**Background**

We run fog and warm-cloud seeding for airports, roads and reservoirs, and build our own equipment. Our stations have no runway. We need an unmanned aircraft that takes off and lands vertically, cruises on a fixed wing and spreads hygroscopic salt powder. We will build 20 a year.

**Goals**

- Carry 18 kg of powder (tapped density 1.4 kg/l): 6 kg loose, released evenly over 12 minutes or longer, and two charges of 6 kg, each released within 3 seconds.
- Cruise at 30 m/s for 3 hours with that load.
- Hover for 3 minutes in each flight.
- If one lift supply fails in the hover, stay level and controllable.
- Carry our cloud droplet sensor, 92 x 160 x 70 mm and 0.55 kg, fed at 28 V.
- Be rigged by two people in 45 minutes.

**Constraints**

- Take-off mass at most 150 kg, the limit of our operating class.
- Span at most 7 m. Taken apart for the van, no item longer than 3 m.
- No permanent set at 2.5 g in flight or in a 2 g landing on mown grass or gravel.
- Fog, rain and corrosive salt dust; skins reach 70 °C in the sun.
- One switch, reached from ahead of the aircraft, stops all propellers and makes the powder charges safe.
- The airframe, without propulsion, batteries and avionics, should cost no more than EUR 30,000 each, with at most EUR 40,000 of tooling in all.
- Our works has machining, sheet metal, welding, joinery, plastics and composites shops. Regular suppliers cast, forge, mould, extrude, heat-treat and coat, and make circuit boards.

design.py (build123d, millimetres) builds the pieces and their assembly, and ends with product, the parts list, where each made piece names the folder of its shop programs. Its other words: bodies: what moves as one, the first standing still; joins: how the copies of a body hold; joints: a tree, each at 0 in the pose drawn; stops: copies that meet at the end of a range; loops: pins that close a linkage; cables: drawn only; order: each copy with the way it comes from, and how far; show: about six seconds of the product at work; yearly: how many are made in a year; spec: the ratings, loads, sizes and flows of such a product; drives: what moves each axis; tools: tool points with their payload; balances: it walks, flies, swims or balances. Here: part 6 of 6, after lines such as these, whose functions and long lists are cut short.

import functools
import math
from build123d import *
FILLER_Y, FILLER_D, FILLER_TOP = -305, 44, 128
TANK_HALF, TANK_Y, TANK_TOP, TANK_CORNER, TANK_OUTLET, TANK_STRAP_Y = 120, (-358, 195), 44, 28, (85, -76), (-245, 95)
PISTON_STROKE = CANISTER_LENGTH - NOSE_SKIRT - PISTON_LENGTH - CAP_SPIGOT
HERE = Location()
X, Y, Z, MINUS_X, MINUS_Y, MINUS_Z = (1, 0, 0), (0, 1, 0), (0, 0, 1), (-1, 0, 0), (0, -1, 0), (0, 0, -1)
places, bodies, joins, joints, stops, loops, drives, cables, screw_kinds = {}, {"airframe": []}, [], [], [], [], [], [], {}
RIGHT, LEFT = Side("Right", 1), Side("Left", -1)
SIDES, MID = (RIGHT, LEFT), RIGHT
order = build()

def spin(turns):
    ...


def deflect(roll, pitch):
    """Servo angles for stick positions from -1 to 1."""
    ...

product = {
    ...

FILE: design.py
    # Upper lift bus: right pack, 89 V (101 V charged), 168 A in hover and 380 A for seconds, through its plug, a 250 A fuse and a contactor to two covered bus bars;
    #   a pair of 8 mm2 leads to each upper controller. Lower lift bus: the same from the left pack. Three phase leads and the angle sensor's lead run from each controller to its motor.
    #   All that enters the wing parts at a socket in the deck, and all that goes on to a boom or its rack at a socket under the wing.
    # 28 V rail, 19 A with everything on and 23 A while the igniters fire: generator and backup battery, each through a 25 A fuse and an ideal diode; the battery is charged on the ground, and its plug is the main switch.
    #   The starter has a pair of 6 mm2 leads of its own from the battery's second outlet: 100 A for seconds, 50 N m at the crank. The engine controller works its relay.
    #   Always live, each on a fuse: the wing looms and tail looms (two servos, 3 A; the tail receiver), the radio, the pitot's heater, each 5 V converter.
    #   Each on a fuse and on a pole of the arming switch of its own: the right contactor's coil, the left one's, the engine controller (ignition, pump, fuel valve, injector,
    #   throttle servo, starter relay and crank latch) and the payload board (feeder motor with vibrator, cloud sensor, igniters). No two kinds of outlet take the same plug.
    #   The switch is at the nose, reached from ahead of the rotors. Closing it turns nothing: rotors and engine start, and stop, by radio, with the crew clear.
    #   Opened, it stops all nine propellers and the feeder, shuts off the fuel and makes the igniters safe.
    #   An igniter fires only when the autopilot, in flight, switches on its fused supply, and the payload board its return.
    # 5 V, 1.3 A: two 2 A converters, either of which carries the autopilot, which feeds the radar altimeter and the nose's satellite antenna and reads the pitot.
    # Signals: four CAN buses, each one line with a terminator at both ends: wing (left outer servo to right outer servo), tail (left upper servo to the tail receiver, which holds
    #   the compass 2.5 m from the lift bus), lift (through the left boom's controllers and the right one's) and service (power board, radio, engine controller, payload board, cloud sensor).
    #   Coax runs from the radio to the rod and stub antennas.
    # Fuel: the yellow lines are hose, from the tank through the valve to the pump, all ahead of the firewall; the orange one, in a fire sleeve, is the only one in the engine bay.
    # A loom of several cores is drawn as one cable, and the leads of servos and controllers without their plugs and slack
    "cables": cables,
    "order": order,
    "show": [{"move": {**spin(1), **deflect(1, 1), "throttle": 20, "pusher": 360}, "seconds": 1.2},
             {"move": {**spin(4), **deflect(-1, -1), "throttle": 40, "pusher": 1080}, "seconds": 1.6, "steady": True},
             {"move": {**spin(6), **deflect(0, 1), "throttle": 80, "pusher": 2520}, "seconds": 1.4, "steady": True},
             {"move": {**spin(6.5), **deflect(0, 0), "throttle": 60, "pusher": 4320, "feeder": 720, **{stop["joint"]: PISTON_STROKE for stop in stops}}, "seconds": 1.8, "steady": True}],
    "spec": {"grams": 110000, "size": [6000, None, None], "volts": 89,
             "flows": [{"of": "petrol", "bar": 0.02, "in": MID.spot(HERE, 0, FILLER_Y, FILLER_TOP - 20), "out": MID.spot(HERE, TANK_OUTLET[0], TANK_Y[0] - 8, TANK_OUTLET[1]), "bore": 5}],
             "loads": [{"on": "Lift motor stator-1", "newtons": 280, "way": list(Z)}, {"on": "Engine-1", "newtons": 400, "way": list(Y)},  # peak thrust of a lift rotor and of the pusher
                       {"in": "Canister tube-1", "bar": 8}]},  # all of an igniter's gas behind a piston that sticks
}
